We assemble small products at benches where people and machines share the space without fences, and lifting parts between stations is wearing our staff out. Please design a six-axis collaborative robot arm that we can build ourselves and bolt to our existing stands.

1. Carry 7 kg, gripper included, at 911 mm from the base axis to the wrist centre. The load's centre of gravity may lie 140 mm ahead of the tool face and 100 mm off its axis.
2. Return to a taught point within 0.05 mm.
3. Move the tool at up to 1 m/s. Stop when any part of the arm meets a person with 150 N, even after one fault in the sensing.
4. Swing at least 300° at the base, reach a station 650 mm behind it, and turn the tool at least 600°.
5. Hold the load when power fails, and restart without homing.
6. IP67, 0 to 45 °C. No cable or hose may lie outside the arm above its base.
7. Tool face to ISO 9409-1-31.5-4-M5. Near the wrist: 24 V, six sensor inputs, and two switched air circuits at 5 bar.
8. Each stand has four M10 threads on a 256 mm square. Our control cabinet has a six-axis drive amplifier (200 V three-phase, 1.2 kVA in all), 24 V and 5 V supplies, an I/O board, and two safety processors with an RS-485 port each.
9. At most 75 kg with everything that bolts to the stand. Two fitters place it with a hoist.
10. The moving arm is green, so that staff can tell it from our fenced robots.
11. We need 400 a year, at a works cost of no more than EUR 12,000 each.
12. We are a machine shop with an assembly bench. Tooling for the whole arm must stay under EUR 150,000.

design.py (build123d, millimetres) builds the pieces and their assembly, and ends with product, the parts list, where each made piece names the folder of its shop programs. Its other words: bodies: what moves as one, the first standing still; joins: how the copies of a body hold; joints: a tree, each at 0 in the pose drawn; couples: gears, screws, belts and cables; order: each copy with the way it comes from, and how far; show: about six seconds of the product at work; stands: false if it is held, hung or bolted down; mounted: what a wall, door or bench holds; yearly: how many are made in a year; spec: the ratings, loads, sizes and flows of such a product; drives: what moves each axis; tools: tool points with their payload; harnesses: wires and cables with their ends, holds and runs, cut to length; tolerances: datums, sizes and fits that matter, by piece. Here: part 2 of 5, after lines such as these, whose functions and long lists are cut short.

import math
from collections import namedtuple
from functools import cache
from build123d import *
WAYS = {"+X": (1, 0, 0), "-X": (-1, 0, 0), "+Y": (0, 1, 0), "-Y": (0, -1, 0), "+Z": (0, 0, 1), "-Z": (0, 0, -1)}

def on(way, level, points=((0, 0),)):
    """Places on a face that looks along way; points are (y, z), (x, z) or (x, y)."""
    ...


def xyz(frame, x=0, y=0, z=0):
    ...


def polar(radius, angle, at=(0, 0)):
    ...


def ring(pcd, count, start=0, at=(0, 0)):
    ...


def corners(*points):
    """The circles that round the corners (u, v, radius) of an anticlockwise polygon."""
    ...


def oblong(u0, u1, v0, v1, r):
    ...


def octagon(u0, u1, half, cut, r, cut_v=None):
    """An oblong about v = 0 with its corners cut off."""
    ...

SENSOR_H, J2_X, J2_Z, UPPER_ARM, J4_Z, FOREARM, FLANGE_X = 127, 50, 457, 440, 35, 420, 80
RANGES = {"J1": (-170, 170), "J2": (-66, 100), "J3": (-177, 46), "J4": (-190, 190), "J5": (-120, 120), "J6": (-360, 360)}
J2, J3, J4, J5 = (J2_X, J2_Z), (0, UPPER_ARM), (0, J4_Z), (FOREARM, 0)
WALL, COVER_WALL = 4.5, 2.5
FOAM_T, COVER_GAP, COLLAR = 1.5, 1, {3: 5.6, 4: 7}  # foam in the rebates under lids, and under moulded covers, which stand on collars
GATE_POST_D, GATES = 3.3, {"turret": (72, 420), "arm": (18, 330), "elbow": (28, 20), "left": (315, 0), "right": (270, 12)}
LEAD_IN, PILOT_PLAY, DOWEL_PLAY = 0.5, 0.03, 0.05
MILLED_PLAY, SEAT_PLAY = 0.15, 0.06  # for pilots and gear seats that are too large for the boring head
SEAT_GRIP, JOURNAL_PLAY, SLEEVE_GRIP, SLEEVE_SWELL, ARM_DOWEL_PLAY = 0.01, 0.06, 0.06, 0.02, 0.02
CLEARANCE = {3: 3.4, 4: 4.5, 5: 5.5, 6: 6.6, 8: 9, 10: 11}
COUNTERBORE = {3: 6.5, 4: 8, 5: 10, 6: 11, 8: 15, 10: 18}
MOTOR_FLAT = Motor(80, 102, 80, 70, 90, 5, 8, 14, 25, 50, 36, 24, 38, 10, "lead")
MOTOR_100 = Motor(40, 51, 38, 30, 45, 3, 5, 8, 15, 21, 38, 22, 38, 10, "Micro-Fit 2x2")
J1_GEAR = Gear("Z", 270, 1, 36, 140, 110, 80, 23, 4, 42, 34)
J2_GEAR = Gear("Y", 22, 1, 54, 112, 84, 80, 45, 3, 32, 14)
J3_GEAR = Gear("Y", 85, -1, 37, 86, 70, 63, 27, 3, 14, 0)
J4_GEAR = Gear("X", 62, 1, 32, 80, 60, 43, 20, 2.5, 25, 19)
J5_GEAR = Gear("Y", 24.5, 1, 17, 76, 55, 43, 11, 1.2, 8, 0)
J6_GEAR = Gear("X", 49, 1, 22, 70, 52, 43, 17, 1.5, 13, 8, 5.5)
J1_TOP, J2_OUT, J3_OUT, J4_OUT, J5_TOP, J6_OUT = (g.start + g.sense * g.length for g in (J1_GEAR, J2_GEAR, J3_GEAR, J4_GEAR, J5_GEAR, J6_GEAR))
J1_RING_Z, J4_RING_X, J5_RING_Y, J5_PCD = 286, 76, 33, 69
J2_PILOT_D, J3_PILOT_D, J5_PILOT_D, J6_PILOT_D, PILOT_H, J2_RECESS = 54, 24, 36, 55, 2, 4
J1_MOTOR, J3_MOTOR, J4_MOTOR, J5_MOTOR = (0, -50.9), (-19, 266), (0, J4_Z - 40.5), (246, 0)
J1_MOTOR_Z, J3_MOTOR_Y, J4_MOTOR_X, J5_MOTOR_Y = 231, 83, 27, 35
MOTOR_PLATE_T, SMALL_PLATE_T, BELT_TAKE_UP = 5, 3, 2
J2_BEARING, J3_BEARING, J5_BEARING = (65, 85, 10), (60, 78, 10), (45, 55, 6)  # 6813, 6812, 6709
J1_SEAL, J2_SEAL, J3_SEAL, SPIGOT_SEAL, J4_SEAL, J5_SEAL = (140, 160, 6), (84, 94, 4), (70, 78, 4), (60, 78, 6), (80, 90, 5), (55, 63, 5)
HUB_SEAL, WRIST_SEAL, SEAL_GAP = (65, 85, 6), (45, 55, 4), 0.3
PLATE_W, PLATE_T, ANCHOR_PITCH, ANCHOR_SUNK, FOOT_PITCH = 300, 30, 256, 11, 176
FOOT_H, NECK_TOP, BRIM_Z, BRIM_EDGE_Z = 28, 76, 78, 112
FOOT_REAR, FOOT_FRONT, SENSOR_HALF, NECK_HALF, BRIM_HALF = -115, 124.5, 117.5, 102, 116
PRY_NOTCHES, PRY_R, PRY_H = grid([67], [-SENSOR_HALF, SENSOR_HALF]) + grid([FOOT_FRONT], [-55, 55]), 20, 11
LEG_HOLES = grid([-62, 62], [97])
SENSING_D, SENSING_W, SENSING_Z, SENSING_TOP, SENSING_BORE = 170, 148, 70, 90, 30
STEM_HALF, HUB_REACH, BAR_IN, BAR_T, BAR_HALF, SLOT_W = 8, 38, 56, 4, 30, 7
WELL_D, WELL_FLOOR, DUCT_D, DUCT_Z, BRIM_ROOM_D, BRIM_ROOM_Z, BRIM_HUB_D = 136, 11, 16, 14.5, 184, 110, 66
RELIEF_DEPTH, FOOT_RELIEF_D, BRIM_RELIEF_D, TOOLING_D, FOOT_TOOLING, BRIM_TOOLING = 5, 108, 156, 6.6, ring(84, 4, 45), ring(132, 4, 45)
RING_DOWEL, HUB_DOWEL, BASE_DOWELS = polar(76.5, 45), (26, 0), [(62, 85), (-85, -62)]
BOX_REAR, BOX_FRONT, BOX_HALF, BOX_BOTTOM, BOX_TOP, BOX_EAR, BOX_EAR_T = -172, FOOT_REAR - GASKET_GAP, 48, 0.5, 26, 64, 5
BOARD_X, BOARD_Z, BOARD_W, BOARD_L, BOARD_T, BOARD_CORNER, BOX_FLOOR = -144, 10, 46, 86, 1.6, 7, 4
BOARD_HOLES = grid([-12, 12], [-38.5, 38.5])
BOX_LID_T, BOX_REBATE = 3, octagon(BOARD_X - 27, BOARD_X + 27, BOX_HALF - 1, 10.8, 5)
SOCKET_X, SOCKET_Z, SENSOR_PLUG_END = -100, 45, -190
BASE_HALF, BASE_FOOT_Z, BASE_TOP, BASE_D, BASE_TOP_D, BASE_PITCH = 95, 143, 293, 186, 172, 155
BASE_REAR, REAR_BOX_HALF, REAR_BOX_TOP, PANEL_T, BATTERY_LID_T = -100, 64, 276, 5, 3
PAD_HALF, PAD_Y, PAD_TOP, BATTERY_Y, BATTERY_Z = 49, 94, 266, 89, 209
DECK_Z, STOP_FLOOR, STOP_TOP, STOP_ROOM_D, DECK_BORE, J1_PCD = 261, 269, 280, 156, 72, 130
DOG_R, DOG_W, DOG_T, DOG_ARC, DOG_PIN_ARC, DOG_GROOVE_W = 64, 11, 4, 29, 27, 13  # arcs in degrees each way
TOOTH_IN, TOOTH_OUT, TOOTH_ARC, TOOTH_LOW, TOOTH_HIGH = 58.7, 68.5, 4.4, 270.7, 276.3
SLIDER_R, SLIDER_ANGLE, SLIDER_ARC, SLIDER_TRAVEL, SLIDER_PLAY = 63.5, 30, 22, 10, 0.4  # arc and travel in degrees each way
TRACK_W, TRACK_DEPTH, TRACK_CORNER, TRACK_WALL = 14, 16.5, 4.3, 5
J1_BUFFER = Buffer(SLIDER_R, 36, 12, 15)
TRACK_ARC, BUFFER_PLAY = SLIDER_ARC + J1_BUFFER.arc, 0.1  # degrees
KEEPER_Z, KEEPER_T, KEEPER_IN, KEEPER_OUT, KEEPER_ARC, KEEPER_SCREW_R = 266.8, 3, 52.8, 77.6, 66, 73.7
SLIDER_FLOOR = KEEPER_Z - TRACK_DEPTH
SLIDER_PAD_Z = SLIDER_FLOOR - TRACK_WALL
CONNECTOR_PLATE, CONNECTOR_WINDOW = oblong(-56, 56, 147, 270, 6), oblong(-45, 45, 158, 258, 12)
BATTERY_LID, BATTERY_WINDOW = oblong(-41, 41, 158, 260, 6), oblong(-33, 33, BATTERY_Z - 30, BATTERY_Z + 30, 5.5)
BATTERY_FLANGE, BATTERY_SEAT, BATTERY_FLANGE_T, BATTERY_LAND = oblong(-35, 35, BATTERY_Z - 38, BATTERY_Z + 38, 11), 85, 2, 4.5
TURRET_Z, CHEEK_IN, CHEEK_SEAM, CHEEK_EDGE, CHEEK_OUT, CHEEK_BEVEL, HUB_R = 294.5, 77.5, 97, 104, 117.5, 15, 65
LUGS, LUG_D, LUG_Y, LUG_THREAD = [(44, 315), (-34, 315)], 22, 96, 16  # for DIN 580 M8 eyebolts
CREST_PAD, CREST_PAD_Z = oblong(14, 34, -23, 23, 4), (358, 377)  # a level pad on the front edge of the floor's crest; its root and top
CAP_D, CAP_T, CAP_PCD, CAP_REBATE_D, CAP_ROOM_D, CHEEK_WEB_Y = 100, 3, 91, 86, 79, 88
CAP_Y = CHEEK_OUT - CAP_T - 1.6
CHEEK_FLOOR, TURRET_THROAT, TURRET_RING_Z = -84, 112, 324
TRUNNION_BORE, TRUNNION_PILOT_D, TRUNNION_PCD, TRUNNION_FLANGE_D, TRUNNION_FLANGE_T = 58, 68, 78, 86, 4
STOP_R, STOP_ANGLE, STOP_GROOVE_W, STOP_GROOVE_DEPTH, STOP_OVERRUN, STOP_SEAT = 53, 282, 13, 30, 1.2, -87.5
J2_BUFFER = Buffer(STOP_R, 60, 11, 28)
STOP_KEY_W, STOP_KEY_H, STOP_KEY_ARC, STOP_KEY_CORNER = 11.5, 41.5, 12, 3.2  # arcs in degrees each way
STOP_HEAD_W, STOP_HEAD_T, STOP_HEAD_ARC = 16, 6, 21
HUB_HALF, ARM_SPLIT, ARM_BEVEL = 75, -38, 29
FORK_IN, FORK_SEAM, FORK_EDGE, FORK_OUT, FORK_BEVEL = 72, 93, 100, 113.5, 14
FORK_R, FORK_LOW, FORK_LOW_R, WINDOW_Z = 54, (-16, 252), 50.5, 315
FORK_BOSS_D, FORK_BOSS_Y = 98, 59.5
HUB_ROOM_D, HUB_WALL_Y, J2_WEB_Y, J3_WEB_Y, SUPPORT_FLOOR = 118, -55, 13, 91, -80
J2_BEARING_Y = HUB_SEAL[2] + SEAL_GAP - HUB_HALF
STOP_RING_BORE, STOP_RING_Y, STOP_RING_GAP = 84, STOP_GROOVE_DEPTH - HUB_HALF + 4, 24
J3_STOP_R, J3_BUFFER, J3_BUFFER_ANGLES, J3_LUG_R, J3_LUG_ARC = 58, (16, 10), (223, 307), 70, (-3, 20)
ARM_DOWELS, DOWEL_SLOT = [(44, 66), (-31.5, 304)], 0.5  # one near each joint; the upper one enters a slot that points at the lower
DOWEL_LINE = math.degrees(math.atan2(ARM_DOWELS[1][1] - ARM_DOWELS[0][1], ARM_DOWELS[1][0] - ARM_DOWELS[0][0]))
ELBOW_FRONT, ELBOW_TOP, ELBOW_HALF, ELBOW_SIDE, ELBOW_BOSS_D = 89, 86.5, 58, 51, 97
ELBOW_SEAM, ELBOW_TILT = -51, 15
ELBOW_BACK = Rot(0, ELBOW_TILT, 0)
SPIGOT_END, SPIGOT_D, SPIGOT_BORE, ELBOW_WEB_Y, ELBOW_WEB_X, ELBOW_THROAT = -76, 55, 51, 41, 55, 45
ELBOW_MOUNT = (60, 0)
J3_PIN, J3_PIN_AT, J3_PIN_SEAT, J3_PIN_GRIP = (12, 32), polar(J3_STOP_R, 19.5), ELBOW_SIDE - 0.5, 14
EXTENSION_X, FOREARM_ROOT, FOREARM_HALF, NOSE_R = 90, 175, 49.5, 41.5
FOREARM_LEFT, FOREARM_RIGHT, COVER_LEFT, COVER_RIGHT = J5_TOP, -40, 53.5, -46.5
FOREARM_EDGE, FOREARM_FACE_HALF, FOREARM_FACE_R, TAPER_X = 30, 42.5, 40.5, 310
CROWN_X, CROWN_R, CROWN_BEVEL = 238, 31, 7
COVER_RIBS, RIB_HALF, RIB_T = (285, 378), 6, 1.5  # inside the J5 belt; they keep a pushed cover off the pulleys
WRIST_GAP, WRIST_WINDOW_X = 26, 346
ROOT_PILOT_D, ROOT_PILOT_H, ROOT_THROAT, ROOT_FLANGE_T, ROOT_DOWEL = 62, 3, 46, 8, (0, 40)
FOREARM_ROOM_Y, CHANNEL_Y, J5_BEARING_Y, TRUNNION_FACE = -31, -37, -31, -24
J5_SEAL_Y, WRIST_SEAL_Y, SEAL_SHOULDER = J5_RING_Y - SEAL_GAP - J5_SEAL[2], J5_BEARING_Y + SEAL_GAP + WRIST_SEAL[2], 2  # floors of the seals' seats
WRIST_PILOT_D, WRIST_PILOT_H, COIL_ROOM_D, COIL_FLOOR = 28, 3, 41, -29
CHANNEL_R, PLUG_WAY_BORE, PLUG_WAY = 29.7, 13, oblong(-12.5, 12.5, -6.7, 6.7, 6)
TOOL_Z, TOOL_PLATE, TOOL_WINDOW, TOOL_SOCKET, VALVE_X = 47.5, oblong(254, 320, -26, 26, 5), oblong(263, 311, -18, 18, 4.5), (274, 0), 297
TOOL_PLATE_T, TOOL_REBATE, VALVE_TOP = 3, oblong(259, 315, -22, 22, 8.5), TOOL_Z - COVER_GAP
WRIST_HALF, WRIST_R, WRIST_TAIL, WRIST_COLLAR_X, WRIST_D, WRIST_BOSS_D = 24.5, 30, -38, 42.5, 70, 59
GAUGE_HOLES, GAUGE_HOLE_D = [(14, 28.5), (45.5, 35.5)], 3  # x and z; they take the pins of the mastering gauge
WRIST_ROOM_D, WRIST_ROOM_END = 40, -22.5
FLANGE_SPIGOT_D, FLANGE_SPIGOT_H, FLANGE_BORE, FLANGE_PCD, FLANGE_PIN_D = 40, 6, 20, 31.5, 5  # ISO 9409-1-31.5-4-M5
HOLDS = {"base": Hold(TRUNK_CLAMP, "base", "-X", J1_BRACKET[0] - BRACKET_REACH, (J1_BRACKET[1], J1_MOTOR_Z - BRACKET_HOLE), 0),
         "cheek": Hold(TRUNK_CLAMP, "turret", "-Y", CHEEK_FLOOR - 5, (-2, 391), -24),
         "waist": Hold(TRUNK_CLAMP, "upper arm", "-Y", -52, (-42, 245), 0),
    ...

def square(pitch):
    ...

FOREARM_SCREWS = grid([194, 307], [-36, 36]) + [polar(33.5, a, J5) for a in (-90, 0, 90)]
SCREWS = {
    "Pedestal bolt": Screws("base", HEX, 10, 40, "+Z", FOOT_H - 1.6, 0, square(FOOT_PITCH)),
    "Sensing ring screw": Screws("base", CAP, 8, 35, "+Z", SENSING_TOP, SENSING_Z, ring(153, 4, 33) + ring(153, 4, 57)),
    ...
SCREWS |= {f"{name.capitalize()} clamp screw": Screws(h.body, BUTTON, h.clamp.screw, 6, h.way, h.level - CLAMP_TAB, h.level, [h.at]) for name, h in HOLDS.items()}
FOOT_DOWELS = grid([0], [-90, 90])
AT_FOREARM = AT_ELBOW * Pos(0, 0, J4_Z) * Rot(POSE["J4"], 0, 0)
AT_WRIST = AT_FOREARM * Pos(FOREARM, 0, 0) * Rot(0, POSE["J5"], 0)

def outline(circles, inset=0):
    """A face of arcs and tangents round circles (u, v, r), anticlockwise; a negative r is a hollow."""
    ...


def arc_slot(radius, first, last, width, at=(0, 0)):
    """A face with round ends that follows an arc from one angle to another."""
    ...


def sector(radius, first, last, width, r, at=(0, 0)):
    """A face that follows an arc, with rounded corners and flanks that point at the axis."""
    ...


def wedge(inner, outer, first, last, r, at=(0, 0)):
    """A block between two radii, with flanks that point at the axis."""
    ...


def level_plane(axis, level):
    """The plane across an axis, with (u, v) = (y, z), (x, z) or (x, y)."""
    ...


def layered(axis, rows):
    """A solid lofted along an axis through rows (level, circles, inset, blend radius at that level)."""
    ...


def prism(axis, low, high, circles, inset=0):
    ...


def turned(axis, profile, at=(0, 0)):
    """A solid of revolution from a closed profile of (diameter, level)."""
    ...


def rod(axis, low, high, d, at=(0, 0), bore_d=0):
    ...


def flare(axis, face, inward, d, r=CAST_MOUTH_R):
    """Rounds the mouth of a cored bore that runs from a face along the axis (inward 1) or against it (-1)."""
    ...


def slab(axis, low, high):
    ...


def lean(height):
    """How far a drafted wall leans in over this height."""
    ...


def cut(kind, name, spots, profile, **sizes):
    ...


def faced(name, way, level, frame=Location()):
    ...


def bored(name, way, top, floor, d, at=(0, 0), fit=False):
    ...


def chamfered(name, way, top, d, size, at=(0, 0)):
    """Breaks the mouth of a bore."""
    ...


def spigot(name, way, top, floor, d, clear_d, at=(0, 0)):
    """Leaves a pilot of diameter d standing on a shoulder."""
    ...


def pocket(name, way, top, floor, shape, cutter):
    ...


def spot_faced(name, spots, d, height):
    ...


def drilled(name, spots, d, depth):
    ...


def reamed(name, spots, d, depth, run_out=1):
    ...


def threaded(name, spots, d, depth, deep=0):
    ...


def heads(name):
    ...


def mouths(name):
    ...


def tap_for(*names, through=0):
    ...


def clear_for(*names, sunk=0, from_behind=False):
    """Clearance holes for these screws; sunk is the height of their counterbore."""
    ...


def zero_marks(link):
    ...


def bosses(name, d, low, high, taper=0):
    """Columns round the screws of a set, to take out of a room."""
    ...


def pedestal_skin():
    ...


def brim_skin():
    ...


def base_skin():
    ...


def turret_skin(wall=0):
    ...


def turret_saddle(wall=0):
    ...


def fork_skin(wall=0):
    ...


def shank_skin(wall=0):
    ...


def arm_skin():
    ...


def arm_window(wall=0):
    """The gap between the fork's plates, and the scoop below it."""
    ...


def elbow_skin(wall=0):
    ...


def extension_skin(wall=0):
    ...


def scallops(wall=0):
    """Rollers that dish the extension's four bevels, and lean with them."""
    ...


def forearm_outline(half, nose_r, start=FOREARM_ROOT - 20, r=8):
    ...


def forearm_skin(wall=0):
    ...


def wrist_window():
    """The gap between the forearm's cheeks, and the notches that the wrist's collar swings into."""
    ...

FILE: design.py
def forearm_cover_skin(face_y, crown_y, wall=0):
    s = math.copysign(1, face_y)
    crown, seat = [(CROWN_X, 0, CROWN_R), (*J5, CROWN_R)], face_y + s * COVER_GAP
    brim = forearm_outline(FOREARM_FACE_HALF, FOREARM_FACE_R, FOREARM_ROOT + 1, 4)
    with BuildPart() as skin:
        add(layered("Y", [(seat + s * (1 - wall), crown, wall), (crown_y - s * wall, crown, CROWN_BEVEL + 0.6 * wall, 5 - wall)]))
        if not wall:
            add(layered("Y", [(seat, brim, 0), (seat + s * COVER_WALL, brim, 1)]))
    return skin.part


# ---------------------------------------------------------------- Plate and force sensor
def make_mounting_plate():
    with BuildPart() as plate:
        with BuildSketch():
            RectangleRounded(PLATE_W, PLATE_W, 3)
        extrude(amount=-PLATE_T)
        anchors = on("+Z", -ANCHOR_SUNK, square(ANCHOR_PITCH))  # for M10 bolts into the stand
        spot_faced("Anchor holes", anchors, COUNTERBORE[10], ANCHOR_SUNK)
        drilled("Anchor holes", anchors, CLEARANCE[10], PLATE_T - ANCHOR_SUNK + 0.2)
        tap_for("Pedestal bolt")
        reamed("Dowel holes", on("+Z", 0, FOOT_DOWELS), 8, 10)
    return plate.part


def pedestal_well():
    """The hollow under the sensing body"""
    return layered("Z", [(WELL_FLOOR, [(0, 0, WELL_D / 2)], 2, 5), (NECK_TOP + 3, [(0, 0, WELL_D / 2)], 0)])


def pedestal_relief():
    """The foot bears on its rim only"""
    return turned("Z", [(0, -3), (FOOT_RELIEF_D, -3), (FOOT_RELIEF_D - 6, RELIEF_DEPTH), (0, RELIEF_DEPTH)])


def pedestal_casting():
    with BuildPart() as casting:
        add(pedestal_skin())
        add([pedestal_well(), pedestal_relief()], mode=Mode.SUBTRACT)
        with Locations(*on("+Z", PRY_H - PRY_R, PRY_NOTCHES)):
            Sphere(PRY_R, mode=Mode.SUBTRACT)
    return casting.part


def make_sensor_pedestal():
    with BuildPart() as pedestal:
        add(pedestal_casting())
        drilled("Tooling holes", on("-Z", RELIEF_DEPTH, FOOT_TOOLING), TOOLING_D, WELL_FLOOR - RELIEF_DEPTH + 1)
        faced("Mounting face", "-Z", 0)
        reamed("Dowel holes", on("-Z", 0, FOOT_DOWELS), 8 + 2 * DOWEL_PLAY, 11)
        faced("Top of the neck", "+Z", NECK_TOP)
        bored("Seat of the sensing body", "+Z", NECK_TOP, SENSING_Z, SENSING_D, fit=True)
        tap_for("Sensing ring screw")
        reamed("Clocking pin hole", on("+Z", SENSING_Z, [RING_DOWEL]), 5, 8)
        spot_faced("Bolt seats", heads("Pedestal bolt"), 26, 2)
        clear_for("Pedestal bolt")
        faced("Seat of the box", "-X", FOOT_REAR)
        tap_for("Sensor box screw")
        drilled("Wire duct", on("-X", FOOT_REAR, [(0, DUCT_Z)]), DUCT_D, 56)
        socket = on("-X", SOCKET_X, [(0, SOCKET_Z)])
        spot_faced("Socket seat", socket, 26, 3)
        threaded("Socket thread", socket, 16, 12, deep=36)
    return pedestal.part


def make_sensing_body():
    """A hub and a ring joined by four T-shaped legs"""
    window = corners(*[(*p, 4.5) for p in ((HUB_REACH, STEM_HALF), (BAR_IN, STEM_HALF), (BAR_IN, BAR_HALF), (BAR_HALF, BAR_IN), (STEM_HALF, BAR_IN), (STEM_HALF, HUB_REACH))])
    slot = [(BAR_IN + BAR_T + SLOT_W / 2, s * (BAR_HALF - SLOT_W / 2), SLOT_W / 2) for s in (1, -1)]
    with BuildPart() as body:
        with BuildSketch(Plane.XY.offset(SENSING_Z)):
            Circle(SENSING_D / 2 - MILLED_PLAY)
            Rectangle(SENSING_W, SENSING_W, mode=Mode.INTERSECT)
        extrude(amount=SENSING_TOP - SENSING_Z)
        bored("Pilot bore", "+Z", SENSING_TOP, SENSING_Z - 1, SENSING_BORE, fit=True)
        for leg in range(4):
            pocket("Window", "+Z", SENSING_TOP, SENSING_Z - 0.5, Rot(0, 0, 90 * leg) * outline(window), 8)
            pocket("Slot behind a crossbar", "+Z", SENSING_TOP, SENSING_Z - 0.5, Rot(0, 0, 90 * leg) * outline(slot), 6)
        clear_for("Sensing ring screw")
        tap_for("Sensing hub screw", through=SENSING_TOP - SENSING_Z)
        reamed("Hub pin hole", on("+Z", SENSING_TOP, [HUB_DOWEL]), 5, 8)
        reamed("Ring pin hole", on("-Z", SENSING_Z, [RING_DOWEL]), 5 + DOWEL_PLAY, 7)
    return body.part


def brim_relief():
    """A shallow ring under the base"""
    top, floor = SENSOR_H + 3, SENSOR_H - RELIEF_DEPTH
    return turned("Z", [(BRIM_HUB_D + 10, top), (BRIM_RELIEF_D, top), (BRIM_RELIEF_D - 6, floor), (BRIM_HUB_D + 16, floor)])


def top_plate_casting():
    low, hub = BRIM_Z - 3, SENSING_TOP - 5
    with BuildPart() as casting:
        add(brim_skin())
        add(brim_relief(), mode=Mode.SUBTRACT)
        add(turned("Z", [(0, low), (BRIM_ROOM_D, low), (BRIM_ROOM_D - 3, BRIM_ROOM_Z), (BRIM_HUB_D + 8, BRIM_ROOM_Z), (BRIM_HUB_D - 2, hub), (0, hub)]), mode=Mode.SUBTRACT)
        fillet(casting.edges().filter_by(GeomType.CIRCLE).filter_by_position(Axis.Z, BRIM_ROOM_Z - 0.1, BRIM_ROOM_Z + 0.1), 4)
    return casting.part


def make_sensor_top_plate():
    with BuildPart() as plate:
        add(top_plate_casting())
        drilled("Tooling holes", on("+Z", SENSOR_H - RELIEF_DEPTH, BRIM_TOOLING), TOOLING_D, SENSOR_H - RELIEF_DEPTH - BRIM_ROOM_Z + 1)
        faced("Seat of the arm", "+Z", SENSOR_H)
        tap_for("Base bolt")
        reamed("Dowel holes", on("+Z", SENSOR_H, BASE_DOWELS), 8, 12)
        clear_for("Sensing hub screw", sunk=15)
        faced("Under the brim", "-Z", BRIM_Z)
        bored("End of the pilot", "-Z", BRIM_Z, SENSING_TOP - 3, BRIM_HUB_D + 8)
        spigot("Pilot", "-Z", SENSING_TOP - 3, SENSING_TOP, SENSING_BORE - PILOT_PLAY, BRIM_HUB_D + 8)
        reamed("Clocking pin hole", on("-Z", SENSING_TOP, [HUB_DOWEL]), 5 + DOWEL_PLAY, 7)
        for way in ("+Y", "-Y"):
            legs = on(way, sum(WAYS[way]) * (SENSOR_HALF - 2.2), LEG_HOLES)
            spot_faced("Seats of the shipping legs", legs, 15, 2.5)
            threaded("Threads for the shipping legs", legs, 10, 15)
    return plate.part


def box_outline():
    ear = BOX_FRONT - BOX_EAR_T
    half = [(BOX_REAR, -BOX_HALF, 4), (ear, -BOX_HALF, 5.5), (ear, -BOX_EAR, 1), (BOX_FRONT, -BOX_EAR, 1)]
    return corners(*half, *[(x, -y, r) for x, y, r in half[::-1]])


def board_outline(x=0):
    return octagon(x - BOARD_W / 2, x + BOARD_W / 2, BOARD_L / 2, BOARD_CORNER, 3)


def make_sensor_box():
    with BuildPart() as box:
        add(prism("Z", BOX_BOTTOM, BOX_TOP, box_outline()))
        pocket("Room for the board", "+Z", BOX_TOP, BOARD_Z, outline(board_outline(BOARD_X), -1.2), 8)
        pocket("Rebate for the gasket", "+Z", BOX_TOP, BOX_TOP - COVER_GAP, BOX_REBATE, 8)
        pocket("Room under the board", "+Z", BOARD_Z, BOX_FLOOR, oblong(BOARD_X - BOARD_W / 2, BOARD_X + BOARD_W / 2, -35, 35, 4.5), 8)
        tap_for("Board screw", "Sensor lid screw")
        clear_for("Sensor box screw", from_behind=True)
        spot_faced("Wire duct", on("+X", BOX_FRONT - 6, [(0, DUCT_Z)]), DUCT_D, 6)
    return box.part


def make_sensor_board():
    with BuildPart() as board:
        with BuildSketch():
            add(outline(board_outline()))
            with Locations(*BOARD_HOLES):
                Circle(1.6, mode=Mode.SUBTRACT)
        extrude(amount=BOARD_T)
    return board.part


# ---------------------------------------------------------------- Base
def slider_track():
    return sector(SLIDER_R, SLIDER_ANGLE - TRACK_ARC, SLIDER_ANGLE + TRACK_ARC, TRACK_W, TRACK_CORNER)


def keeper_outline(play=0):
    reach = KEEPER_ARC + play
    return sector((KEEPER_IN + KEEPER_OUT) / 2, SLIDER_ANGLE - reach, SLIDER_ANGLE + reach, KEEPER_OUT - KEEPER_IN + play, 5.5)


def track_pad():
    """Metal under the deck, from the deck's screws out to the wall."""
    reach = TRACK_ARC + 8
    return sector(SLIDER_R + 4, SLIDER_ANGLE - reach, SLIDER_ANGLE + reach, 54, 6)


@cache
def base_room():
    """Room for the J1 motor and the harness, with four posts for the motor plate"""
    low, roof = SENSOR_H - 3, DECK_Z - 1.5
    with BuildPart() as room:
        add(layered("Z", [(low, [(0, 0, BASE_D / 2)], WALL + 0.5), (roof, [(0, 0, BASE_D / 2)], WALL + 6.5, 4)]))
        add(prism("Z", low, roof - 8, oblong(-38, 38, -86, 0, 10)))
        add(prism("Y", 80, 100, BATTERY_LID, -1), mode=Mode.SUBTRACT)
        add(prism("X", BASE_REAR - 8, -50, CONNECTOR_WINDOW))
        earth = SCREWS["Base earth screw"]
        (y, z), = earth.points
        add(prism("X", earth.face - 1.5, earth.face + 13, oblong(y - 14, y + 5, z - 14, z + 5, 5)), mode=Mode.SUBTRACT)
        for x, y in SCREWS["J1 plate screw"].points:
            add(prism("Z", J1_MOTOR_Z + MOTOR_PLATE_T - 1.5, DECK_Z, [(x, y, 7), (1.25 * x, 1.25 * y, 8)]), mode=Mode.SUBTRACT)
        extrude(level_plane("Z", SLIDER_PAD_Z) * track_pad(), amount=DECK_Z - SLIDER_PAD_Z, dir=WAYS["+Z"], mode=Mode.SUBTRACT)
    return room.part


def make_base():
    with BuildPart() as base:
        add(base_skin())
        add(base_room(), mode=Mode.SUBTRACT)
        faced("Foot", "-Z", SENSOR_H)
        clear_for("Base bolt", from_behind=True)
        reamed("Dowel holes", on("-Z", SENSOR_H, BASE_DOWELS), 8 + DOWEL_PLAY, 9)
        spot_faced("Screw seats under the deck", heads("J1 deck screw"), COUNTERBORE[5], DECK_Z - SLIDER_PAD_Z + 0.5)
        spot_faced("Motor posts", mouths("J1 plate screw"), 26, 2)
        tap_for("J1 plate screw")
        faced("Top", "+Z", BASE_TOP)
        bored("Seal seat", "+Z", BASE_TOP, BASE_TOP - J1_SEAL[2], J1_SEAL[1], fit=True)
        bored("Room for the stop", "+Z", BASE_TOP - J1_SEAL[2], STOP_TOP, STOP_ROOM_D)
        pocket("Way for the dog", "+Z", STOP_TOP, STOP_FLOOR, Face(Wire.make_circle((J1_PCD + DOG_GROOVE_W) / 2), [Wire.make_circle((J1_PCD - DOG_GROOVE_W) / 2)]), 10)
        bored("Gear seat", "+Z", STOP_TOP, J1_GEAR.start, J1_GEAR.race_d + SEAT_PLAY, fit=True)
        bored("Throat", "+Z", J1_GEAR.start, DECK_Z - 2, DECK_BORE)
        pocket("Seat of the keeper", "+Z", STOP_TOP, KEEPER_Z, keeper_outline(SLIDER_PLAY), 10)
        pocket("Track of the stop slider", "+Z", KEEPER_Z, SLIDER_FLOOR, slider_track(), 8)
        tap_for("J1 keeper screw")
        clear_for("J1 deck screw", from_behind=True)
        spot_faced("Bolt seats", heads("Base bolt"), COUNTERBORE[10], 2)
        faced("Seat of the connector plate", "-X", BASE_REAR)
        spot_faced("Seat of the earth lug", mouths("Base earth screw"), 16, 2)
        tap_for("Connector plate screw", "Earth screw", "Base earth screw")
        pocket("Seat of the battery lid", "+Y", PAD_Y + 1, BATTERY_Y, oblong(-62, 62, 154, 280, 11), 20)
        pocket("Rebate for the gasket", "+Y", BATTERY_Y, BATTERY_Y - COVER_GAP, outline(BATTERY_FLANGE, -BATTERY_LAND), 20)
        pocket("Seat of the battery box", "+Y", BATTERY_Y - COVER_GAP, BATTERY_SEAT, BATTERY_FLANGE, 20)
        pocket("Battery window", "+Y", BATTERY_SEAT, 76, BATTERY_WINDOW, 10)
        tap_for("Battery lid screw", through=16)
        tap_for("Battery box screw", through=6)
        zero_marks("base")
    return base.part


# The J1 dog meets the slider's nose one degree past each limit, and pushes it into a block of urethane, 60 Shore D (90 MPa).
# At its top speed of 1 m/s the arm carries 6 J with its payload, which squeezes the block by 14 % (2.2 kN); peak torque gives 21 % (3.4 kN)
def stop_tooth():
    return outline(wedge(TOOTH_IN, TOOTH_OUT, -TOOTH_ARC, TOOTH_ARC, 1))


def dog_foot():
    return arc_slot(DOG_R, -DOG_ARC, DOG_ARC, DOG_W)


def dog_pins(middle=0):
    return [polar(DOG_R, middle + s * DOG_PIN_ARC) for s in (-1, 1)]


def make_j1_stop_dog():
    with BuildPart() as dog:
        extrude(dog_foot(), amount=DOG_T, dir=WAYS["+Z"])
        extrude(stop_tooth(), amount=J1_RING_Z - TOOTH_LOW, dir=WAYS["+Z"])
        drilled("Screw holes", on("+Z", DOG_T, [xyz(Rot(0, 0, 180 - SLIDER_ANGLE), *p)[:2] for p in SCREWS["J1 dog screw"].points]), CLEARANCE[5], DOG_T + 0.2)
        reamed("Dowel holes", on("+Z", DOG_T, dog_pins()), 4 + DOWEL_PLAY, DOG_T + 0.5)
    return dog.part


def slider_foot():
    return sector(SLIDER_R, -SLIDER_ARC, SLIDER_ARC, TRACK_W - SLIDER_PLAY, 1)


def make_j1_stop_slider():
    """Lies between its buffers, with its nose through the keeper"""
    with BuildPart() as slider:
        extrude(slider_foot(), amount=TRACK_DEPTH - SLIDER_PLAY, dir=WAYS["+Z"])
        extrude(stop_tooth(), amount=TOOTH_HIGH - SLIDER_FLOOR, dir=WAYS["+Z"])
    return slider.part


def make_j1_stop_keeper():
    """Roofs the track over slider and buffers. Its outer edge is screwed down, and its inner edge lies under the J1 gear"""
    reach = TOOTH_ARC + SLIDER_TRAVEL
    with BuildPart() as keeper:
        with BuildSketch(Plane.XY.offset(KEEPER_Z)):
            add(keeper_outline())
            add(sector(SLIDER_R, SLIDER_ANGLE - reach, SLIDER_ANGLE + reach, TOOTH_OUT - TOOTH_IN + 1, 1), mode=Mode.SUBTRACT)
            with Locations(*SCREWS["J1 keeper screw"].points):
                Circle(CLEARANCE[3] / 2, mode=Mode.SUBTRACT)
        extrude(amount=KEEPER_T)
    return keeper.part


def buffer_outline(b):
    return sector(b.radius, BUFFER_PLAY - b.arc / 2, b.arc / 2 - BUFFER_PLAY, b.width, TRACK_CORNER)


def stop_buffer(b):
    """Fills four fifths of its track at most, so that it has room to bulge"""
    with BuildPart() as block:
        extrude(buffer_outline(b), amount=b.height, dir=WAYS["+Z"])
    return block.part


def make_j1_stop_buffer():
    return stop_buffer(J1_BUFFER)


# ---------------------------------------------------------------- Turret
def turret_lugs():
    half = LUG_Y + 1.5
    return [turned("Y", [(0, -half), (LUG_D, -half), (LUG_D + 4 * lean(half), 0), (LUG_D, half), (0, half)], at) for at in LUGS]


@cache
def turret_fork():
    with BuildPart() as fork:
        add(turret_skin())
        add(turret_saddle(), mode=Mode.SUBTRACT)
        fillet(fork.edges(Select.NEW), 2.5)
        add(rod("Y", J2_OUT - 1.5, CHEEK_SEAM, J2_GEAR.race_d, J2))
        add(layered("Z", [(CREST_PAD_Z[0], CREST_PAD, 0), (CREST_PAD_Z[1], CREST_PAD, 1, 1.5)]))
    return fork.part


@cache
def turret_room():
    """The harness rises through the throat and climbs the right cheek"""
    with BuildPart() as room:
        add(turret_skin(WALL + 0.5))
        extrude(section(section_by=level_plane("Y", 2.5 - CHEEK_SEAM), mode=Mode.PRIVATE), amount=6, dir=WAYS["-Y"])  # a land round the opening
        add(turret_saddle(WALL + 0.5), mode=Mode.SUBTRACT)
        add(slab("Z", TURRET_Z - 10, TURRET_RING_Z), mode=Mode.SUBTRACT)
        add(rod("Y", 0, CHEEK_OUT, CAP_D + 7, J2), mode=Mode.SUBTRACT)
        add(rod("Y", CHEEK_FLOOR - 1.5, -CHEEK_IN, 2 * HUB_R + 6, J2), mode=Mode.SUBTRACT)
        extrude(level_plane("Y", STOP_SEAT - 1.5) * stop_head(STOP_ANGLE, J2), amount=1.5 - STOP_SEAT - CHEEK_IN, dir=WAYS["+Y"], mode=Mode.SUBTRACT)
        add(bosses("Turret cover screw", 12, -CHEEK_OUT, -CHEEK_IN), mode=Mode.SUBTRACT)
        add(bosses("Cheek clamp screw", 12, HOLDS["cheek"].level - 1.5, -CHEEK_IN), mode=Mode.SUBTRACT)
        add(rod("Z", TURRET_Z - 10, TURRET_RING_Z + 5, TURRET_THROAT))
    return room.part


def stop_head(middle=0, at=(0, 0), play=0):
    return arc_slot(STOP_R, middle - STOP_HEAD_ARC, middle + STOP_HEAD_ARC, STOP_HEAD_W + play, at)


def stop_key(middle=0, at=(0, 0), play=0):
    reach = STOP_KEY_ARC + math.degrees(play / 2 / STOP_R)
    return sector(STOP_R, middle - reach, middle + reach, STOP_KEY_W + play, STOP_KEY_CORNER + play / 2, at)


def make_j2_stop_key():
    """Reaches through the cheek into the hub's groove, and bears on the end of its slot"""
    with BuildPart() as key:
        extrude(stop_head(), amount=STOP_HEAD_T, dir=WAYS["-Z"])
        extrude(stop_key(), amount=STOP_KEY_H, dir=WAYS["+Z"])
        drilled("Screw holes", on("-Z", -STOP_HEAD_T, [polar(STOP_R, s * STOP_HEAD_ARC) for s in (-1, 1)]), CLEARANCE[5], STOP_HEAD_T + 0.2)
    return key.part


@cache
def make_turret():
    with BuildPart() as turret:
        add([turret_fork(), *turret_lugs()])
        add(turret_room(), mode=Mode.SUBTRACT)
        faced("Rim", "-Z", TURRET_Z)
        bored("J1 gear seat", "-Z", TURRET_Z, J1_TOP, J1_GEAR.outer_d + MILLED_PLAY, fit=True)
        tap_for("J1 output screw", "J1 dog screw")
        bored("Cap seat", "+Y", CHEEK_OUT + 1, CAP_Y, CAP_D + 1, J2)
        bored("Rebate for the gasket", "+Y", CAP_Y, CAP_Y - COVER_GAP, CAP_REBATE_D, J2)
        bored("Room under the cap", "+Y", CAP_Y - COVER_GAP, CHEEK_WEB_Y, CAP_ROOM_D, J2)
        bored("J2 pilot", "+Y", CHEEK_WEB_Y, J2_OUT - 3, J2_PILOT_D, J2, fit=True)
        cut("back", "J2 output seat", on("+Y", J2_OUT, [J2]), [(0, 0), (88, 0), (88, -3), (0, -3)], d=88)
        clear_for("J2 output screw")
        tap_for("J2 cap screw")
        faced("Cover face", "-Y", -CHEEK_SEAM)
        bored("Trunnion seat", "-Y", CHEEK_FLOOR - 3, CHEEK_FLOOR, TRUNNION_FLANGE_D + 2, J2)
        bored("Trunnion bore", "-Y", CHEEK_FLOOR, 1 - CHEEK_IN, TRUNNION_PILOT_D, J2, fit=True)
        spot_faced("Clamp seat", mouths("Cheek clamp screw"), 15, 2)
        pocket("Seat of the stop key", "-Y", STOP_SEAT - 2, STOP_SEAT, stop_head(STOP_ANGLE, J2, 2), 8)
        pocket("Slot for the stop key", "-Y", STOP_SEAT, 0.5 - CHEEK_IN, stop_key(STOP_ANGLE, J2, 0.2), 6)
        (x, z), = SCREWS["Turret earth screw"].points
        pocket("Seat of the earth lug", "-Y", CHEEK_FLOOR - 2, CHEEK_FLOOR, [(x, z, 6), (x, z - 20, 6)], 8)
        tap_for("J2 trunnion screw", "Turret earth screw", through=-CHEEK_IN - CHEEK_FLOOR)
        tap_for("J2 stop screw", through=-CHEEK_IN - STOP_SEAT)
        tap_for("Turret cover screw", "Cheek clamp screw")
        for way in ("+Y", "-Y"):
            seats = on(way, sum(WAYS[way]) * LUG_Y, LUGS)
            spot_faced("Seats for eyebolts", seats, LUG_D + 2, 2)
            threaded("Threads for eyebolts", seats, 8, LUG_THREAD)
        zero_marks("turret")
    return turret.part


def collar(d):
    """Stands on the casting, so that the screw clamps solid plastic and the foam keeps its squeeze"""
    foot = -COVER_WALL - COVER_GAP
    return turned("Z", [(0, foot), (COLLAR[d] - 0.1, foot), (COLLAR[d], -COVER_WALL), (0, -COVER_WALL)])

def screw_well(d, well_d):
    foot = -COVER_WALL - COVER_GAP
    return turned("Z", [(0, foot), (CLEARANCE[d] + 0.1, foot), (CLEARANCE[d], -COVER_WALL), (CLEARANCE[d] + 0.2, 0), (well_d, 0), (well_d + 1.4, 40), (0, 40)])


def gate_post(screws, at):
    """Carries the sprue's scar inside the cover, clear of the gasket"""
    s = SCREWS[screws]
    return s.frame * on(s.way, s.face, [at])[0] * turned("Z", [(0, 0), (GATE_POST_D, 0), (GATE_POST_D + 1, 30), (0, 30)])


def side_cover(skin, room, screws, gate):
    """The part of a skin beyond its seam, as a shell with a well for each screw."""
    s = SCREWS[screws]
    seam, well = mouths(screws)[0], COUNTERBORE[s.d] - 0.4
    boss = turned("Z", [(0, -4), (well + 3.4, -4), (well + 5, 40), (0, 40)])
    with BuildPart() as hollow:
        add(room)
        add([place * boss for place in heads(screws)], mode=Mode.SUBTRACT)
    with BuildPart() as cover:
        add(skin)
        split(bisect_by=Plane(seam).offset(COVER_GAP))
        add(hollow.part, mode=Mode.SUBTRACT)
        add([place * collar(s.d) for place in heads(screws)] + [gate_post(screws, gate) & skin])
        add([place * screw_well(s.d, well) for place in heads(screws)], mode=Mode.SUBTRACT)
    return cover.part


def make_turret_cover():
    return side_cover(turret_skin(), turret_skin(COVER_WALL), "Turret cover screw", GATES["turret"])


# ---------------------------------------------------------------- Upper arm
def stop_ring():
    """Metal round the J2 stop's groove. The harness passes between the groove's two ends"""
    gap = [(*polar(reach, sum(stop_angles(0)) / 2 + 180), STOP_RING_GAP / 2) for reach in (0, 2 * HUB_R)]
    with BuildPart() as metal:
        add(rod("Y", HUB_WALL_Y - 1, STOP_RING_Y, 2 * HUB_R - 1, bore_d=STOP_RING_BORE))
        add(prism("Y", HUB_WALL_Y - 1, STOP_RING_Y, gap), mode=Mode.SUBTRACT)
        fillet(metal.edges(Select.NEW).filter_by(Axis.Y), 4)
        fillet(metal.faces().sort_by(Axis.Y)[-1].edges(), 3)
    return metal.part


@cache
def arm_room(fork_wall=WALL):
    """Room for the J2 and J3 motors, less the gear seats, pads and screw bosses"""
    with BuildPart() as room:
        add([shank_skin(WALL), fork_skin(fork_wall)])
        add(rod("Y", -HUB_HALF, HUB_HALF, HUB_ROOM_D + 2))
        add(arm_window(WALL), mode=Mode.SUBTRACT)
        add([rod("Y", J2_WEB_Y - 1.5, FORK_SEAM, 2 * HUB_R), rod("Y", -FORK_SEAM, HUB_WALL_Y, 2 * HUB_R)], mode=Mode.SUBTRACT)
        add([rod("Y", 0, FORK_OUT, 2 * FORK_R - 2, J3), rod("Y", SUPPORT_FLOOR, 0, 2 * FORK_R - 2, J3)], mode=Mode.SUBTRACT)
        for low, high in ((200, J3_MOTOR[1] - 32), (J3_MOTOR[1] + 33, WINDOW_Z - 3)):
            add(prism("Y", J3_MOTOR_Y - 12, J3_MOTOR_Y + 1.5, oblong(-80, 60, low, high, 1)), mode=Mode.SUBTRACT)
        add(bosses("Support screw", 18, -HUB_HALF, ARM_SPLIT + 20) + bosses("Fork screw", 16, ARM_SPLIT - 9.6, ARM_SPLIT + 20), mode=Mode.SUBTRACT)
        add([rod("Y", foot, ARM_SPLIT + 14, 14, at) for foot, at in zip((-HUB_HALF, ARM_SPLIT - 9.6), ARM_DOWELS)], mode=Mode.SUBTRACT)
        add(stop_ring(), mode=Mode.SUBTRACT)
        for s in (1, -1):
            add(bosses("Left arm cover screw", 11, s * (FORK_IN + 2), s * FORK_OUT), mode=Mode.SUBTRACT)
        add(bosses("Shank clamp screw", 10, HOLDS["shank"].level - 1.5, HUB_HALF - 3), mode=Mode.SUBTRACT)
        (x, z), level = HOLDS["waist"].at, HOLDS["waist"].level
        add(prism("Y", level - 1.5, level + 7, [(x, z, 6), (x - 22, z, 7)]), mode=Mode.SUBTRACT)
        add(bosses("Fork clamp screw", 12, SUPPORT_FLOOR - 1.5, -FORK_IN), mode=Mode.SUBTRACT)
    return room.part


@cache
def arm_shell():
    with BuildPart() as shell:
        add(arm_skin())
        add(arm_window(), mode=Mode.SUBTRACT)
        add(arm_room(), mode=Mode.SUBTRACT)
    return shell.part


def j3_buffer_seats():
    return on("-Y", FORK_BOSS_Y + J3_BUFFER[1], [polar(J3_STOP_R, a, J3) for a in J3_BUFFER_ANGLES])


@cache
def make_upper_arm():
    with BuildPart() as arm:
        add(arm_shell())
        faced("Joint face", "-Y", ARM_SPLIT)
        tap_for("Support screw", "Fork screw")
        reamed("Dowel holes", on("-Y", ARM_SPLIT, ARM_DOWELS), 5, 8)
        bored("J2 web", "-Y", J2_WEB_Y - 3, J2_WEB_Y, HUB_ROOM_D - 4)
        spot_faced("Clamp seat", mouths("Shank clamp screw"), 16, 2)
        tap_for("Shank clamp screw")
        spot_faced("Seats of the J3 buffers", j3_buffer_seats(), J3_BUFFER[0], J3_BUFFER[1])
        bored("Face of the J3 boss", "-Y", FORK_BOSS_Y - 3, FORK_BOSS_Y, FORK_BOSS_D + 4, J3)
        bored("J3 gear seat", "-Y", FORK_BOSS_Y, J3_GEAR.start, J3_GEAR.outer_d + MILLED_PLAY, J3, fit=True)
        faced("Cover face", "+Y", FORK_SEAM)
        bored("Hub face", "+Y", HUB_HALF + 3, HUB_HALF, 2 * HUB_R + 2)
        bored("J2 gear seat", "+Y", HUB_HALF, J2_GEAR.start, J2_GEAR.outer_d + SEAT_PLAY, fit=True)
        clear_for("J2 gear screw", from_behind=True)
        half = MOTOR_FLAT.frame / 2 + 1
        pocket("Window for the J2 motor", "+Y", J2_GEAR.start, J2_WEB_Y - 0.5, oblong(-half, half, -half, half, 12), 20)
        bored("J3 web", "+Y", FORK_SEAM, J3_WEB_Y, J3_GEAR.outer_d - 3, J3)
        bored("Way for the J3 shaft", "+Y", J3_WEB_Y, J3_GEAR.start - 2, 40, J3)
        clear_for("J3 gear screw")
        pocket("J3 motor plate seat", "+Y", FORK_SEAM, J3_MOTOR_Y, outline(j3_plate_outline(), -1.2), 10)
        tap_for("J3 plate screw", "Left arm cover screw")
        zero_marks("upper arm")
    return arm.part


def stop_angles(past):
    """Where the J2 key stands in the hub's groove, so many degrees past each limit."""
    return STOP_ANGLE + RANGES["J2"][0] - past, STOP_ANGLE + RANGES["J2"][1] + past


def make_j2_stop_buffer():
    return stop_buffer(J2_BUFFER)


@cache
def make_upper_arm_support():
    with BuildPart() as support:
        add(arm_shell())
        faced("Joint face", "+Y", ARM_SPLIT)
        clear_for("Support screw", "Fork screw", from_behind=True)
        reamed("Dowel hole", on("+Y", ARM_SPLIT, ARM_DOWELS[:1]), 5 + ARM_DOWEL_PLAY, 6.5)
        ends = ring(2 * DOWEL_SLOT, 2, DOWEL_LINE, ARM_DOWELS[1])
        pocket("Dowel slot", "+Y", ARM_SPLIT, ARM_SPLIT - 6.5, [(*at, (5 + ARM_DOWEL_PLAY) / 2) for at in ends], 4)
        bored("Face of the J3 boss", "+Y", 3 - FORK_BOSS_Y, -FORK_BOSS_Y, FORK_BOSS_D + 4, J3)
        bored("J3 bearing seat", "+Y", -FORK_BOSS_Y, SPIGOT_END, J3_BEARING[1] - SEAT_GRIP, J3, fit=True)
        bored("J3 cable way", "+Y", SPIGOT_END, SUPPORT_FLOOR - 1, J3_BEARING[1] - 6, J3)
        faced("Cover face", "-Y", -FORK_SEAM)
        bored("Hub face", "-Y", -HUB_HALF - 3, -HUB_HALF, 2 * HUB_R + 2)
        bored("J2 bearing seat", "-Y", -HUB_HALF, J2_BEARING_Y + J2_BEARING[2], J2_BEARING[1] - SEAT_GRIP, fit=True)
        bored("J2 cable way", "-Y", J2_BEARING_Y + J2_BEARING[2], HUB_WALL_Y + 1, J2_BEARING[1] - 6)
        groove = sector(STOP_R, *stop_angles(STOP_KEY_ARC + STOP_OVERRUN + J2_BUFFER.arc), STOP_GROOVE_W, TRACK_CORNER)
        pocket("Stop groove", "-Y", -HUB_HALF, STOP_GROOVE_DEPTH - HUB_HALF, groove, 8)
        spot_faced("Support screw", heads("Support screw"), COUNTERBORE[5], 20)
        spot_faced("Fork screw", heads("Fork screw"), COUNTERBORE[5], 2)
        spot_faced("Clamp seat", mouths("Fork clamp screw"), 15, 2)
        spot_faced("Clamp seat", mouths("Waist clamp screw"), 15, 2)
        tap_for("Right arm cover screw")
        tap_for("Fork clamp screw", "Waist clamp screw", through=10)
    return support.part


@cache
def make_right_arm_cover():
    return side_cover(fork_skin(), fork_skin(COVER_WALL), "Right arm cover screw", GATES["arm"])


def make_left_arm_cover():
    return mirror(make_right_arm_cover(), about=Plane.XZ)


# ---------------------------------------------------------------- Elbow
@cache
def elbow_body():
    half, stub = ELBOW_HALF + 1.5, SPIGOT_D + 4
    with BuildPart() as body:
        add(elbow_skin())
        add(turned("Y", [(0, half), (ELBOW_BOSS_D - 1, half), (ELBOW_BOSS_D + 2, 0), (ELBOW_BOSS_D - 1, -half), (stub + 1, -half), (stub, SPIGOT_END - 2), (0, SPIGOT_END - 2)]))
    return body.part


@cache
def elbow_room():
    """Room for the J4 motor and the harness, which enters along J3"""
    with BuildPart() as room:
        add(elbow_skin(WALL))
        add([slab("X", ELBOW_WEB_X - 1.5, 200), slab("Y", ELBOW_WEB_Y - 1.5, 100)], mode=Mode.SUBTRACT)
        add([rod("Y", SPIGOT_END - 3, 0, SPIGOT_BORE - 3), flare("Y", WALL - ELBOW_SIDE, -1, SPIGOT_BORE - 3, 13)])
        add(bosses("Elbow cover screw", 11, ELBOW_SEAM - 30, ELBOW_SEAM + 12), mode=Mode.SUBTRACT)
        add(rod("Y", J3_PIN_SEAT - J3_PIN_GRIP - 5.5, ELBOW_SIDE, J3_PIN[0] + 10, J3_PIN_AT), mode=Mode.SUBTRACT)
        earth = SCREWS["Elbow earth screw"]
        (y, z), = earth.points
        add(prism("X", earth.face - 1.5, earth.face + 15, [(y, z, 6), (y + 14, z, 7)]), mode=Mode.SUBTRACT)
        for low, high in ((-60, -24), (24, 60)):
            add(prism("X", J4_MOTOR_X + SMALL_PLATE_T - 1.5, ELBOW_FRONT, oblong(low, high, J4_MOTOR[1] - 6, J4_MOTOR[1] + 14, 4)), mode=Mode.SUBTRACT)
    return room.part


@cache
def make_elbow_housing():
    with BuildPart() as elbow:
        add(elbow_body())
        add(elbow_room(), mode=Mode.SUBTRACT)
        faced("Left face", "+Y", ELBOW_HALF)
        bored("J3 output seat", "+Y", ELBOW_HALF, J3_OUT, J3_GEAR.outer_d + 2)
        bored("J3 pilot", "+Y", J3_OUT, ELBOW_WEB_Y - 2, J3_PILOT_D, fit=True)
        clear_for("J3 output screw", from_behind=True)
        spot_faced("Stop pin seat", on("+Y", J3_PIN_SEAT, [J3_PIN_AT]), 15, 1)
        reamed("Stop pin hole", on("+Y", J3_PIN_SEAT, [J3_PIN_AT]), J3_PIN[0], J3_PIN_GRIP)
        faced("End of the spigot", "-Y", SPIGOT_END)
        spigot("Bearing spigot", "-Y", SPIGOT_END, -ELBOW_HALF, SPIGOT_D + SLEEVE_GRIP, ELBOW_BOSS_D + 4)
        bored("Cable way", "-Y", SPIGOT_END, WALL - ELBOW_SIDE, SPIGOT_BORE)
        spot_faced("Screw seats", on("-Y", ELBOW_WEB_Y), SPIGOT_BORE - 1, ELBOW_WEB_Y - SPIGOT_END)
        chamfered("Mouth of the cable way", "-Y", SPIGOT_END, SPIGOT_BORE, 1.2)
        faced("Front face", "+X", ELBOW_FRONT)
        bored("Seal seat", "+X", ELBOW_FRONT, ELBOW_FRONT - J4_SEAL[2], J4_SEAL[1], J4, fit=True)
        bored("Room for the J4 ring", "+X", ELBOW_FRONT - J4_SEAL[2], J4_RING_X - 5, J4_GEAR.outer_d + 3, J4)
        bored("J4 gear seat", "+X", J4_RING_X - 5, J4_GEAR.start, J4_GEAR.race_d, J4, fit=True)
        bored("Throat", "+X", J4_GEAR.start, ELBOW_WEB_X - 2, ELBOW_THROAT, J4)
        clear_for("J4 gear screw", from_behind=True)
        cut("back", "Screw seats behind the web", on("+X", ELBOW_WEB_X, [J4]), [(0, 0), (61, 0), (61, -3), (0, -3)], d=61)
        faced("Cover face", "-X", ELBOW_SEAM, ELBOW_BACK)
        tap_for("Elbow cover screw")
        pocket("Motor posts", "-X", J4_MOTOR_X, J4_MOTOR_X + SMALL_PLATE_T, oblong(-37, 37, J4_MOTOR[1] - 17, J4_MOTOR[1] + 25, 10.5), 20)
        spot_faced("Seat of the earth lug", mouths("Elbow earth screw"), 15, 2)
        tap_for("J4 plate screw", "Elbow earth screw")
        threaded("Thread for equipment", on("+Z", ELBOW_TOP, [ELBOW_MOUNT]), 4, 8)
        zero_marks("elbow")
    return elbow.part


def make_elbow_cover():
    sides = oblong(-ELBOW_SIDE, ELBOW_SIDE, -120, 120, 10)
    skin, room = (elbow_skin(wall) & ELBOW_BACK * layered("X", [(ELBOW_SEAM + 3, sides, wall), (ELBOW_SEAM - 37, sides, wall + lean(40))]) for wall in (0, COVER_WALL))
    with BuildPart() as cover:
        add(ELBOW_BACK.inverse() * side_cover(skin, room, "Elbow cover screw", GATES["elbow"]))
    return cover.part


# ---------------------------------------------------------------- Forearm and wrist
@cache
def extension_room():
    """A ring for the J4 gear behind and a flange for the forearm in front"""
    with BuildPart() as room:
        add(extension_skin(WALL))
        add(scallops(WALL), mode=Mode.SUBTRACT)
        add(slab("X", J4_OUT + 11, FOREARM_ROOT - ROOT_FLANGE_T), mode=Mode.INTERSECT)
        add([rod("X", EXTENSION_X - 5, J4_OUT + 20, J4_GEAR.race_d), rod("X", J4_OUT + 20, FOREARM_ROOT + 8, ROOT_THROAT)])
        add([flare("X", FOREARM_ROOT - ROOT_FLANGE_T, 1, ROOT_THROAT), flare("X", FOREARM_ROOT + ROOT_PILOT_H + 2, -1, ROOT_THROAT)])
    return room.part


def make_forearm_extension():
    with BuildPart() as extension:
        add(extension_skin())
        add([extension_room(), *scallops()], mode=Mode.SUBTRACT)
        faced("Rear face", "-X", EXTENSION_X)
        bored("J4 ring seat", "-X", EXTENSION_X, J4_OUT, J4_GEAR.outer_d, fit=True)
        tap_for("J4 output screw")
        spot_faced("Ways for the screws", heads("Extension screw"), 9.5, SCREWS["Extension screw"].head - EXTENSION_X)
        faced("End of the pilot", "+X", FOREARM_ROOT + ROOT_PILOT_H)
        spigot("Pilot", "+X", FOREARM_ROOT + ROOT_PILOT_H, FOREARM_ROOT, ROOT_PILOT_D - PILOT_PLAY, 130)
        clear_for("Extension screw", from_behind=True)
        reamed("Dowel hole", on("+X", FOREARM_ROOT, [ROOT_DOWEL]), 4, 5)
        zero_marks("extension")
    return extension.part


@cache
def forearm_room():
    """Room for the J5 motor and the valves, open under both covers"""
    front, x = WRIST_WINDOW_X - WALL - 0.5, J5_MOTOR[0]
    with BuildPart() as room:
        add(forearm_skin(WALL))
        add(prism("Z", -60, 60, oblong(FOREARM_ROOT + 14, front, FOREARM_ROOM_Y, J5_MOTOR_Y - 5.5, 5)), mode=Mode.INTERSECT)
        add(prism("Z", TOOL_Z - 9, 60, TOOL_PLATE, -8), mode=Mode.SUBTRACT)
        add([rod("X", FOREARM_ROOT - 5, x, ROOT_THROAT), flare("X", FOREARM_ROOT + 14, -1, ROOT_THROAT)])
        add(prism("Y", FOREARM_RIGHT - 3, 0, oblong(202, front - 5, -29, 29, 12)))
        add(prism("Y", 0, FOREARM_LEFT + 3, oblong(x - 23, x + 23, -21, 21, 6)))
        add(prism("Y", 0, FOREARM_LEFT + 3, oblong(288, front - 5, -29, 29, 12)))
        add(bosses("Belly clamp screw", 11, HOLDS["belly"].level - 1.5, J5_MOTOR_Y), mode=Mode.SUBTRACT)
    return room.part


@cache
def make_forearm():
    with BuildPart() as forearm:
        add(forearm_skin())
        add([wrist_window(), forearm_room()], mode=Mode.SUBTRACT)
        faced("Left cover face", "+Y", FOREARM_LEFT)
        bored("J5 gear seat", "+Y", FOREARM_LEFT, J5_RING_Y, J5_GEAR.outer_d + SEAT_PLAY, J5, fit=True)
        bored("Seal seat", "+Y", J5_RING_Y, J5_SEAL_Y, J5_SEAL[1], J5, fit=True)
        bored("Way for the gear", "+Y", J5_SEAL_Y, WRIST_GAP - 1, J5_SEAL[1] - 2 * SEAL_SHOULDER, J5)
        pocket("J5 motor plate seat", "+Y", FOREARM_LEFT, J5_MOTOR_Y, outline(j5_plate_outline(), -1.5), 10)
        tap_for("J5 gear screw", "J5 plate screw", through=J5_RING_Y - WRIST_GAP)
        tap_for("Left forearm cover screw")
        faced("Right cover face", "-Y", FOREARM_RIGHT)
        pocket("Cable channel", "-Y", FOREARM_RIGHT, CHANNEL_Y, [(342, 0, 24), (378, -47, -30), (*J5, CHANNEL_R), (378, 47, -30)], 16)
        bored("Seat of bearing and seal", "-Y", CHANNEL_Y, WRIST_SEAL_Y, J5_BEARING[1] - SEAT_GRIP, J5, fit=True)
        bored("Way for the trunnion", "-Y", WRIST_SEAL_Y, TRUNNION_FACE, WRIST_SEAL[1] - 2 * SEAL_SHOULDER, J5)
        notches = [xyz(AT_FOREARM.inverse() * AT_WRIST, x, 0, z)[::2] for x, z in SCREWS["J5 output screw"].points]  # the wrist is turned to them to be screwed on
        spot_faced("Notches in the seal's shoulder", on("-Y", TRUNNION_FACE, notches), 6, TRUNNION_FACE - WRIST_SEAL_Y)
        tap_for("Right forearm cover screw", "Nose clamp screw", "Forearm earth screw")
        spot_faced("Clamp seat", mouths("Belly clamp screw"), 11.5, 2)
        tap_for("Belly clamp screw")
        faced("Root face", "-X", FOREARM_ROOT)
        bored("Pilot", "-X", FOREARM_ROOT, FOREARM_ROOT + ROOT_PILOT_H + 3, ROOT_PILOT_D, fit=True)
        tap_for("Extension screw")
        reamed("Dowel hole", on("-X", FOREARM_ROOT, [ROOT_DOWEL]), 4, 6)
        pocket("Tool plate seat", "+Z", FOREARM_HALF + 1, TOOL_Z, outline(TOOL_PLATE, -0.5), 8)
        pocket("Rebate for the gasket", "+Z", TOOL_Z, VALVE_TOP, TOOL_REBATE, 8)
        pocket("Valve window", "+Z", VALVE_TOP, TOOL_Z - 10, TOOL_WINDOW, 8)
        tap_for("Tool plate screw")
        zero_marks("forearm")
    return forearm.part


def forearm_cover(screws, crown_y, gate, ribs=()):
    way, face_y = SCREWS[screws].way, SCREWS[screws].face
    seats = [spot * Pos(0, 0, COVER_GAP + COVER_WALL) for spot in on(way, face_y, FOREARM_SCREWS)]
    with BuildPart() as cover:
        add(forearm_cover_skin(face_y, crown_y))
        add(forearm_cover_skin(face_y, crown_y, COVER_WALL), mode=Mode.SUBTRACT)
        for x in ribs:
            rib = [(x, s * RIB_HALF, RIB_T / 2) for s in (-1, 1)]
            add(layered("Y", [(face_y, rib, 0.2), (crown_y - COVER_WALL, rib, 0)]))
        add([seat * collar(3) for seat in seats] + [gate_post(screws, gate) & slab("Y", face_y, crown_y)])
        add([seat * screw_well(3, COUNTERBORE[3]) for seat in seats], mode=Mode.SUBTRACT)
    return cover.part


@cache
def make_left_forearm_cover():
    return forearm_cover("Left forearm cover screw", COVER_LEFT, GATES["left"], COVER_RIBS)


@cache
def make_right_forearm_cover():
    return forearm_cover("Right forearm cover screw", COVER_RIGHT, GATES["right"])


@cache
def wrist_body():
    side = [(WRIST_TAIL + WRIST_R + 1, 0, WRIST_R + 1), (WRIST_COLLAR_X + 2, -18, 4), (WRIST_COLLAR_X + 2, 18, 4)]
    half, boss, reach = WRIST_HALF - 1, WRIST_HALF + 1.5, WRIST_D / 2 + 2
    collar = oblong(WRIST_COLLAR_X, J6_GEAR.start + 1.5, -reach, reach, 1)
    with BuildPart() as body:
        add(layered("Y", [(-half, side, lean(half)), (0, side, 0), (half, side, lean(half))]))
        add(turned("Y", [(0, -boss), (WRIST_BOSS_D - 1.5, -boss), (WRIST_BOSS_D, 0), (WRIST_BOSS_D - 1.5, boss), (0, boss)]))
        add(rod("X", 0, FLANGE_X, WRIST_D) & layered("Y", [(-reach, collar, 0), (0, collar, -lean(reach)), (reach, collar, 0)]))
    return body.part


def make_wrist_housing():
    flange_floor = J6_GEAR.start - MOTOR_100.flange_t - 0.3
    with BuildPart() as wrist:
        add(wrist_body())
        faced("J6 gear seat", "+X", J6_GEAR.start)
        bored("J6 pilot", "+X", J6_GEAR.start, J6_GEAR.start - PILOT_H - 0.5, J6_PILOT_D, fit=True)
        pocket("Room for the motor's flange", "+X", J6_GEAR.start - PILOT_H, flange_floor - 3.5, oblong(-20.5, 20.5, -20.5, 20.5, 6.5), 12)
        spot_faced("Room for the motor", on("+X", WRIST_ROOM_END), WRIST_ROOM_D, J6_GEAR.start - WRIST_ROOM_END)
        tap_for("J6 gear screw", through=7)
        bored("J5 output seat", "+Y", WRIST_HALF + 2, WRIST_HALF, WRIST_BOSS_D + 2)
        bored("J5 pilot", "+Y", WRIST_HALF, WRIST_HALF - PILOT_H - 0.3, J5_PILOT_D, fit=True)
        clear_for("J5 output screw", from_behind=True)
        bored("Trunnion face", "-Y", -WRIST_HALF - 2, TRUNNION_FACE, WRIST_BOSS_D + 2)
        bored("Trunnion bore", "-Y", TRUNNION_FACE, -12, WRIST_PILOT_D, fit=True)
        spot_faced("J5 output screw", heads("J5 output screw"), 6, WRIST_HALF + SCREWS["J5 output screw"].head)
        tap_for("J5 trunnion screw")
        zero_marks("wrist")
        drilled("Mastering holes", [Pos(x, 0, z) for x, z in GAUGE_HOLES], GAUGE_HOLE_D, 4)
    return wrist.part


def flange_blank():
    length = FLANGE_X - J6_OUT
    return on("+X", J6_OUT)[0] * sleeve(FLANGE_BORE, (WRIST_D, length - FLANGE_SPIGOT_H), (FLANGE_SPIGOT_D, length))


def make_tool_flange():
    with BuildPart() as flange:
        add(flange_blank())
        threaded("Tool threads", on("+X", FLANGE_X, ring(FLANGE_PCD, 4, 45)), 5, 11)
        reamed("Tool pin hole", on("+X", FLANGE_X, ring(FLANGE_PCD, 1, 90)), FLANGE_PIN_D, FLANGE_X - J6_OUT + 0.5)  # the dowel is pressed into its rear end
        spot_faced("Flange screw", heads("Flange screw"), 6, FLANGE_X - SCREWS["Flange screw"].head)
        clear_for("Flange screw")
        zero_marks("flange")
    return flange.part
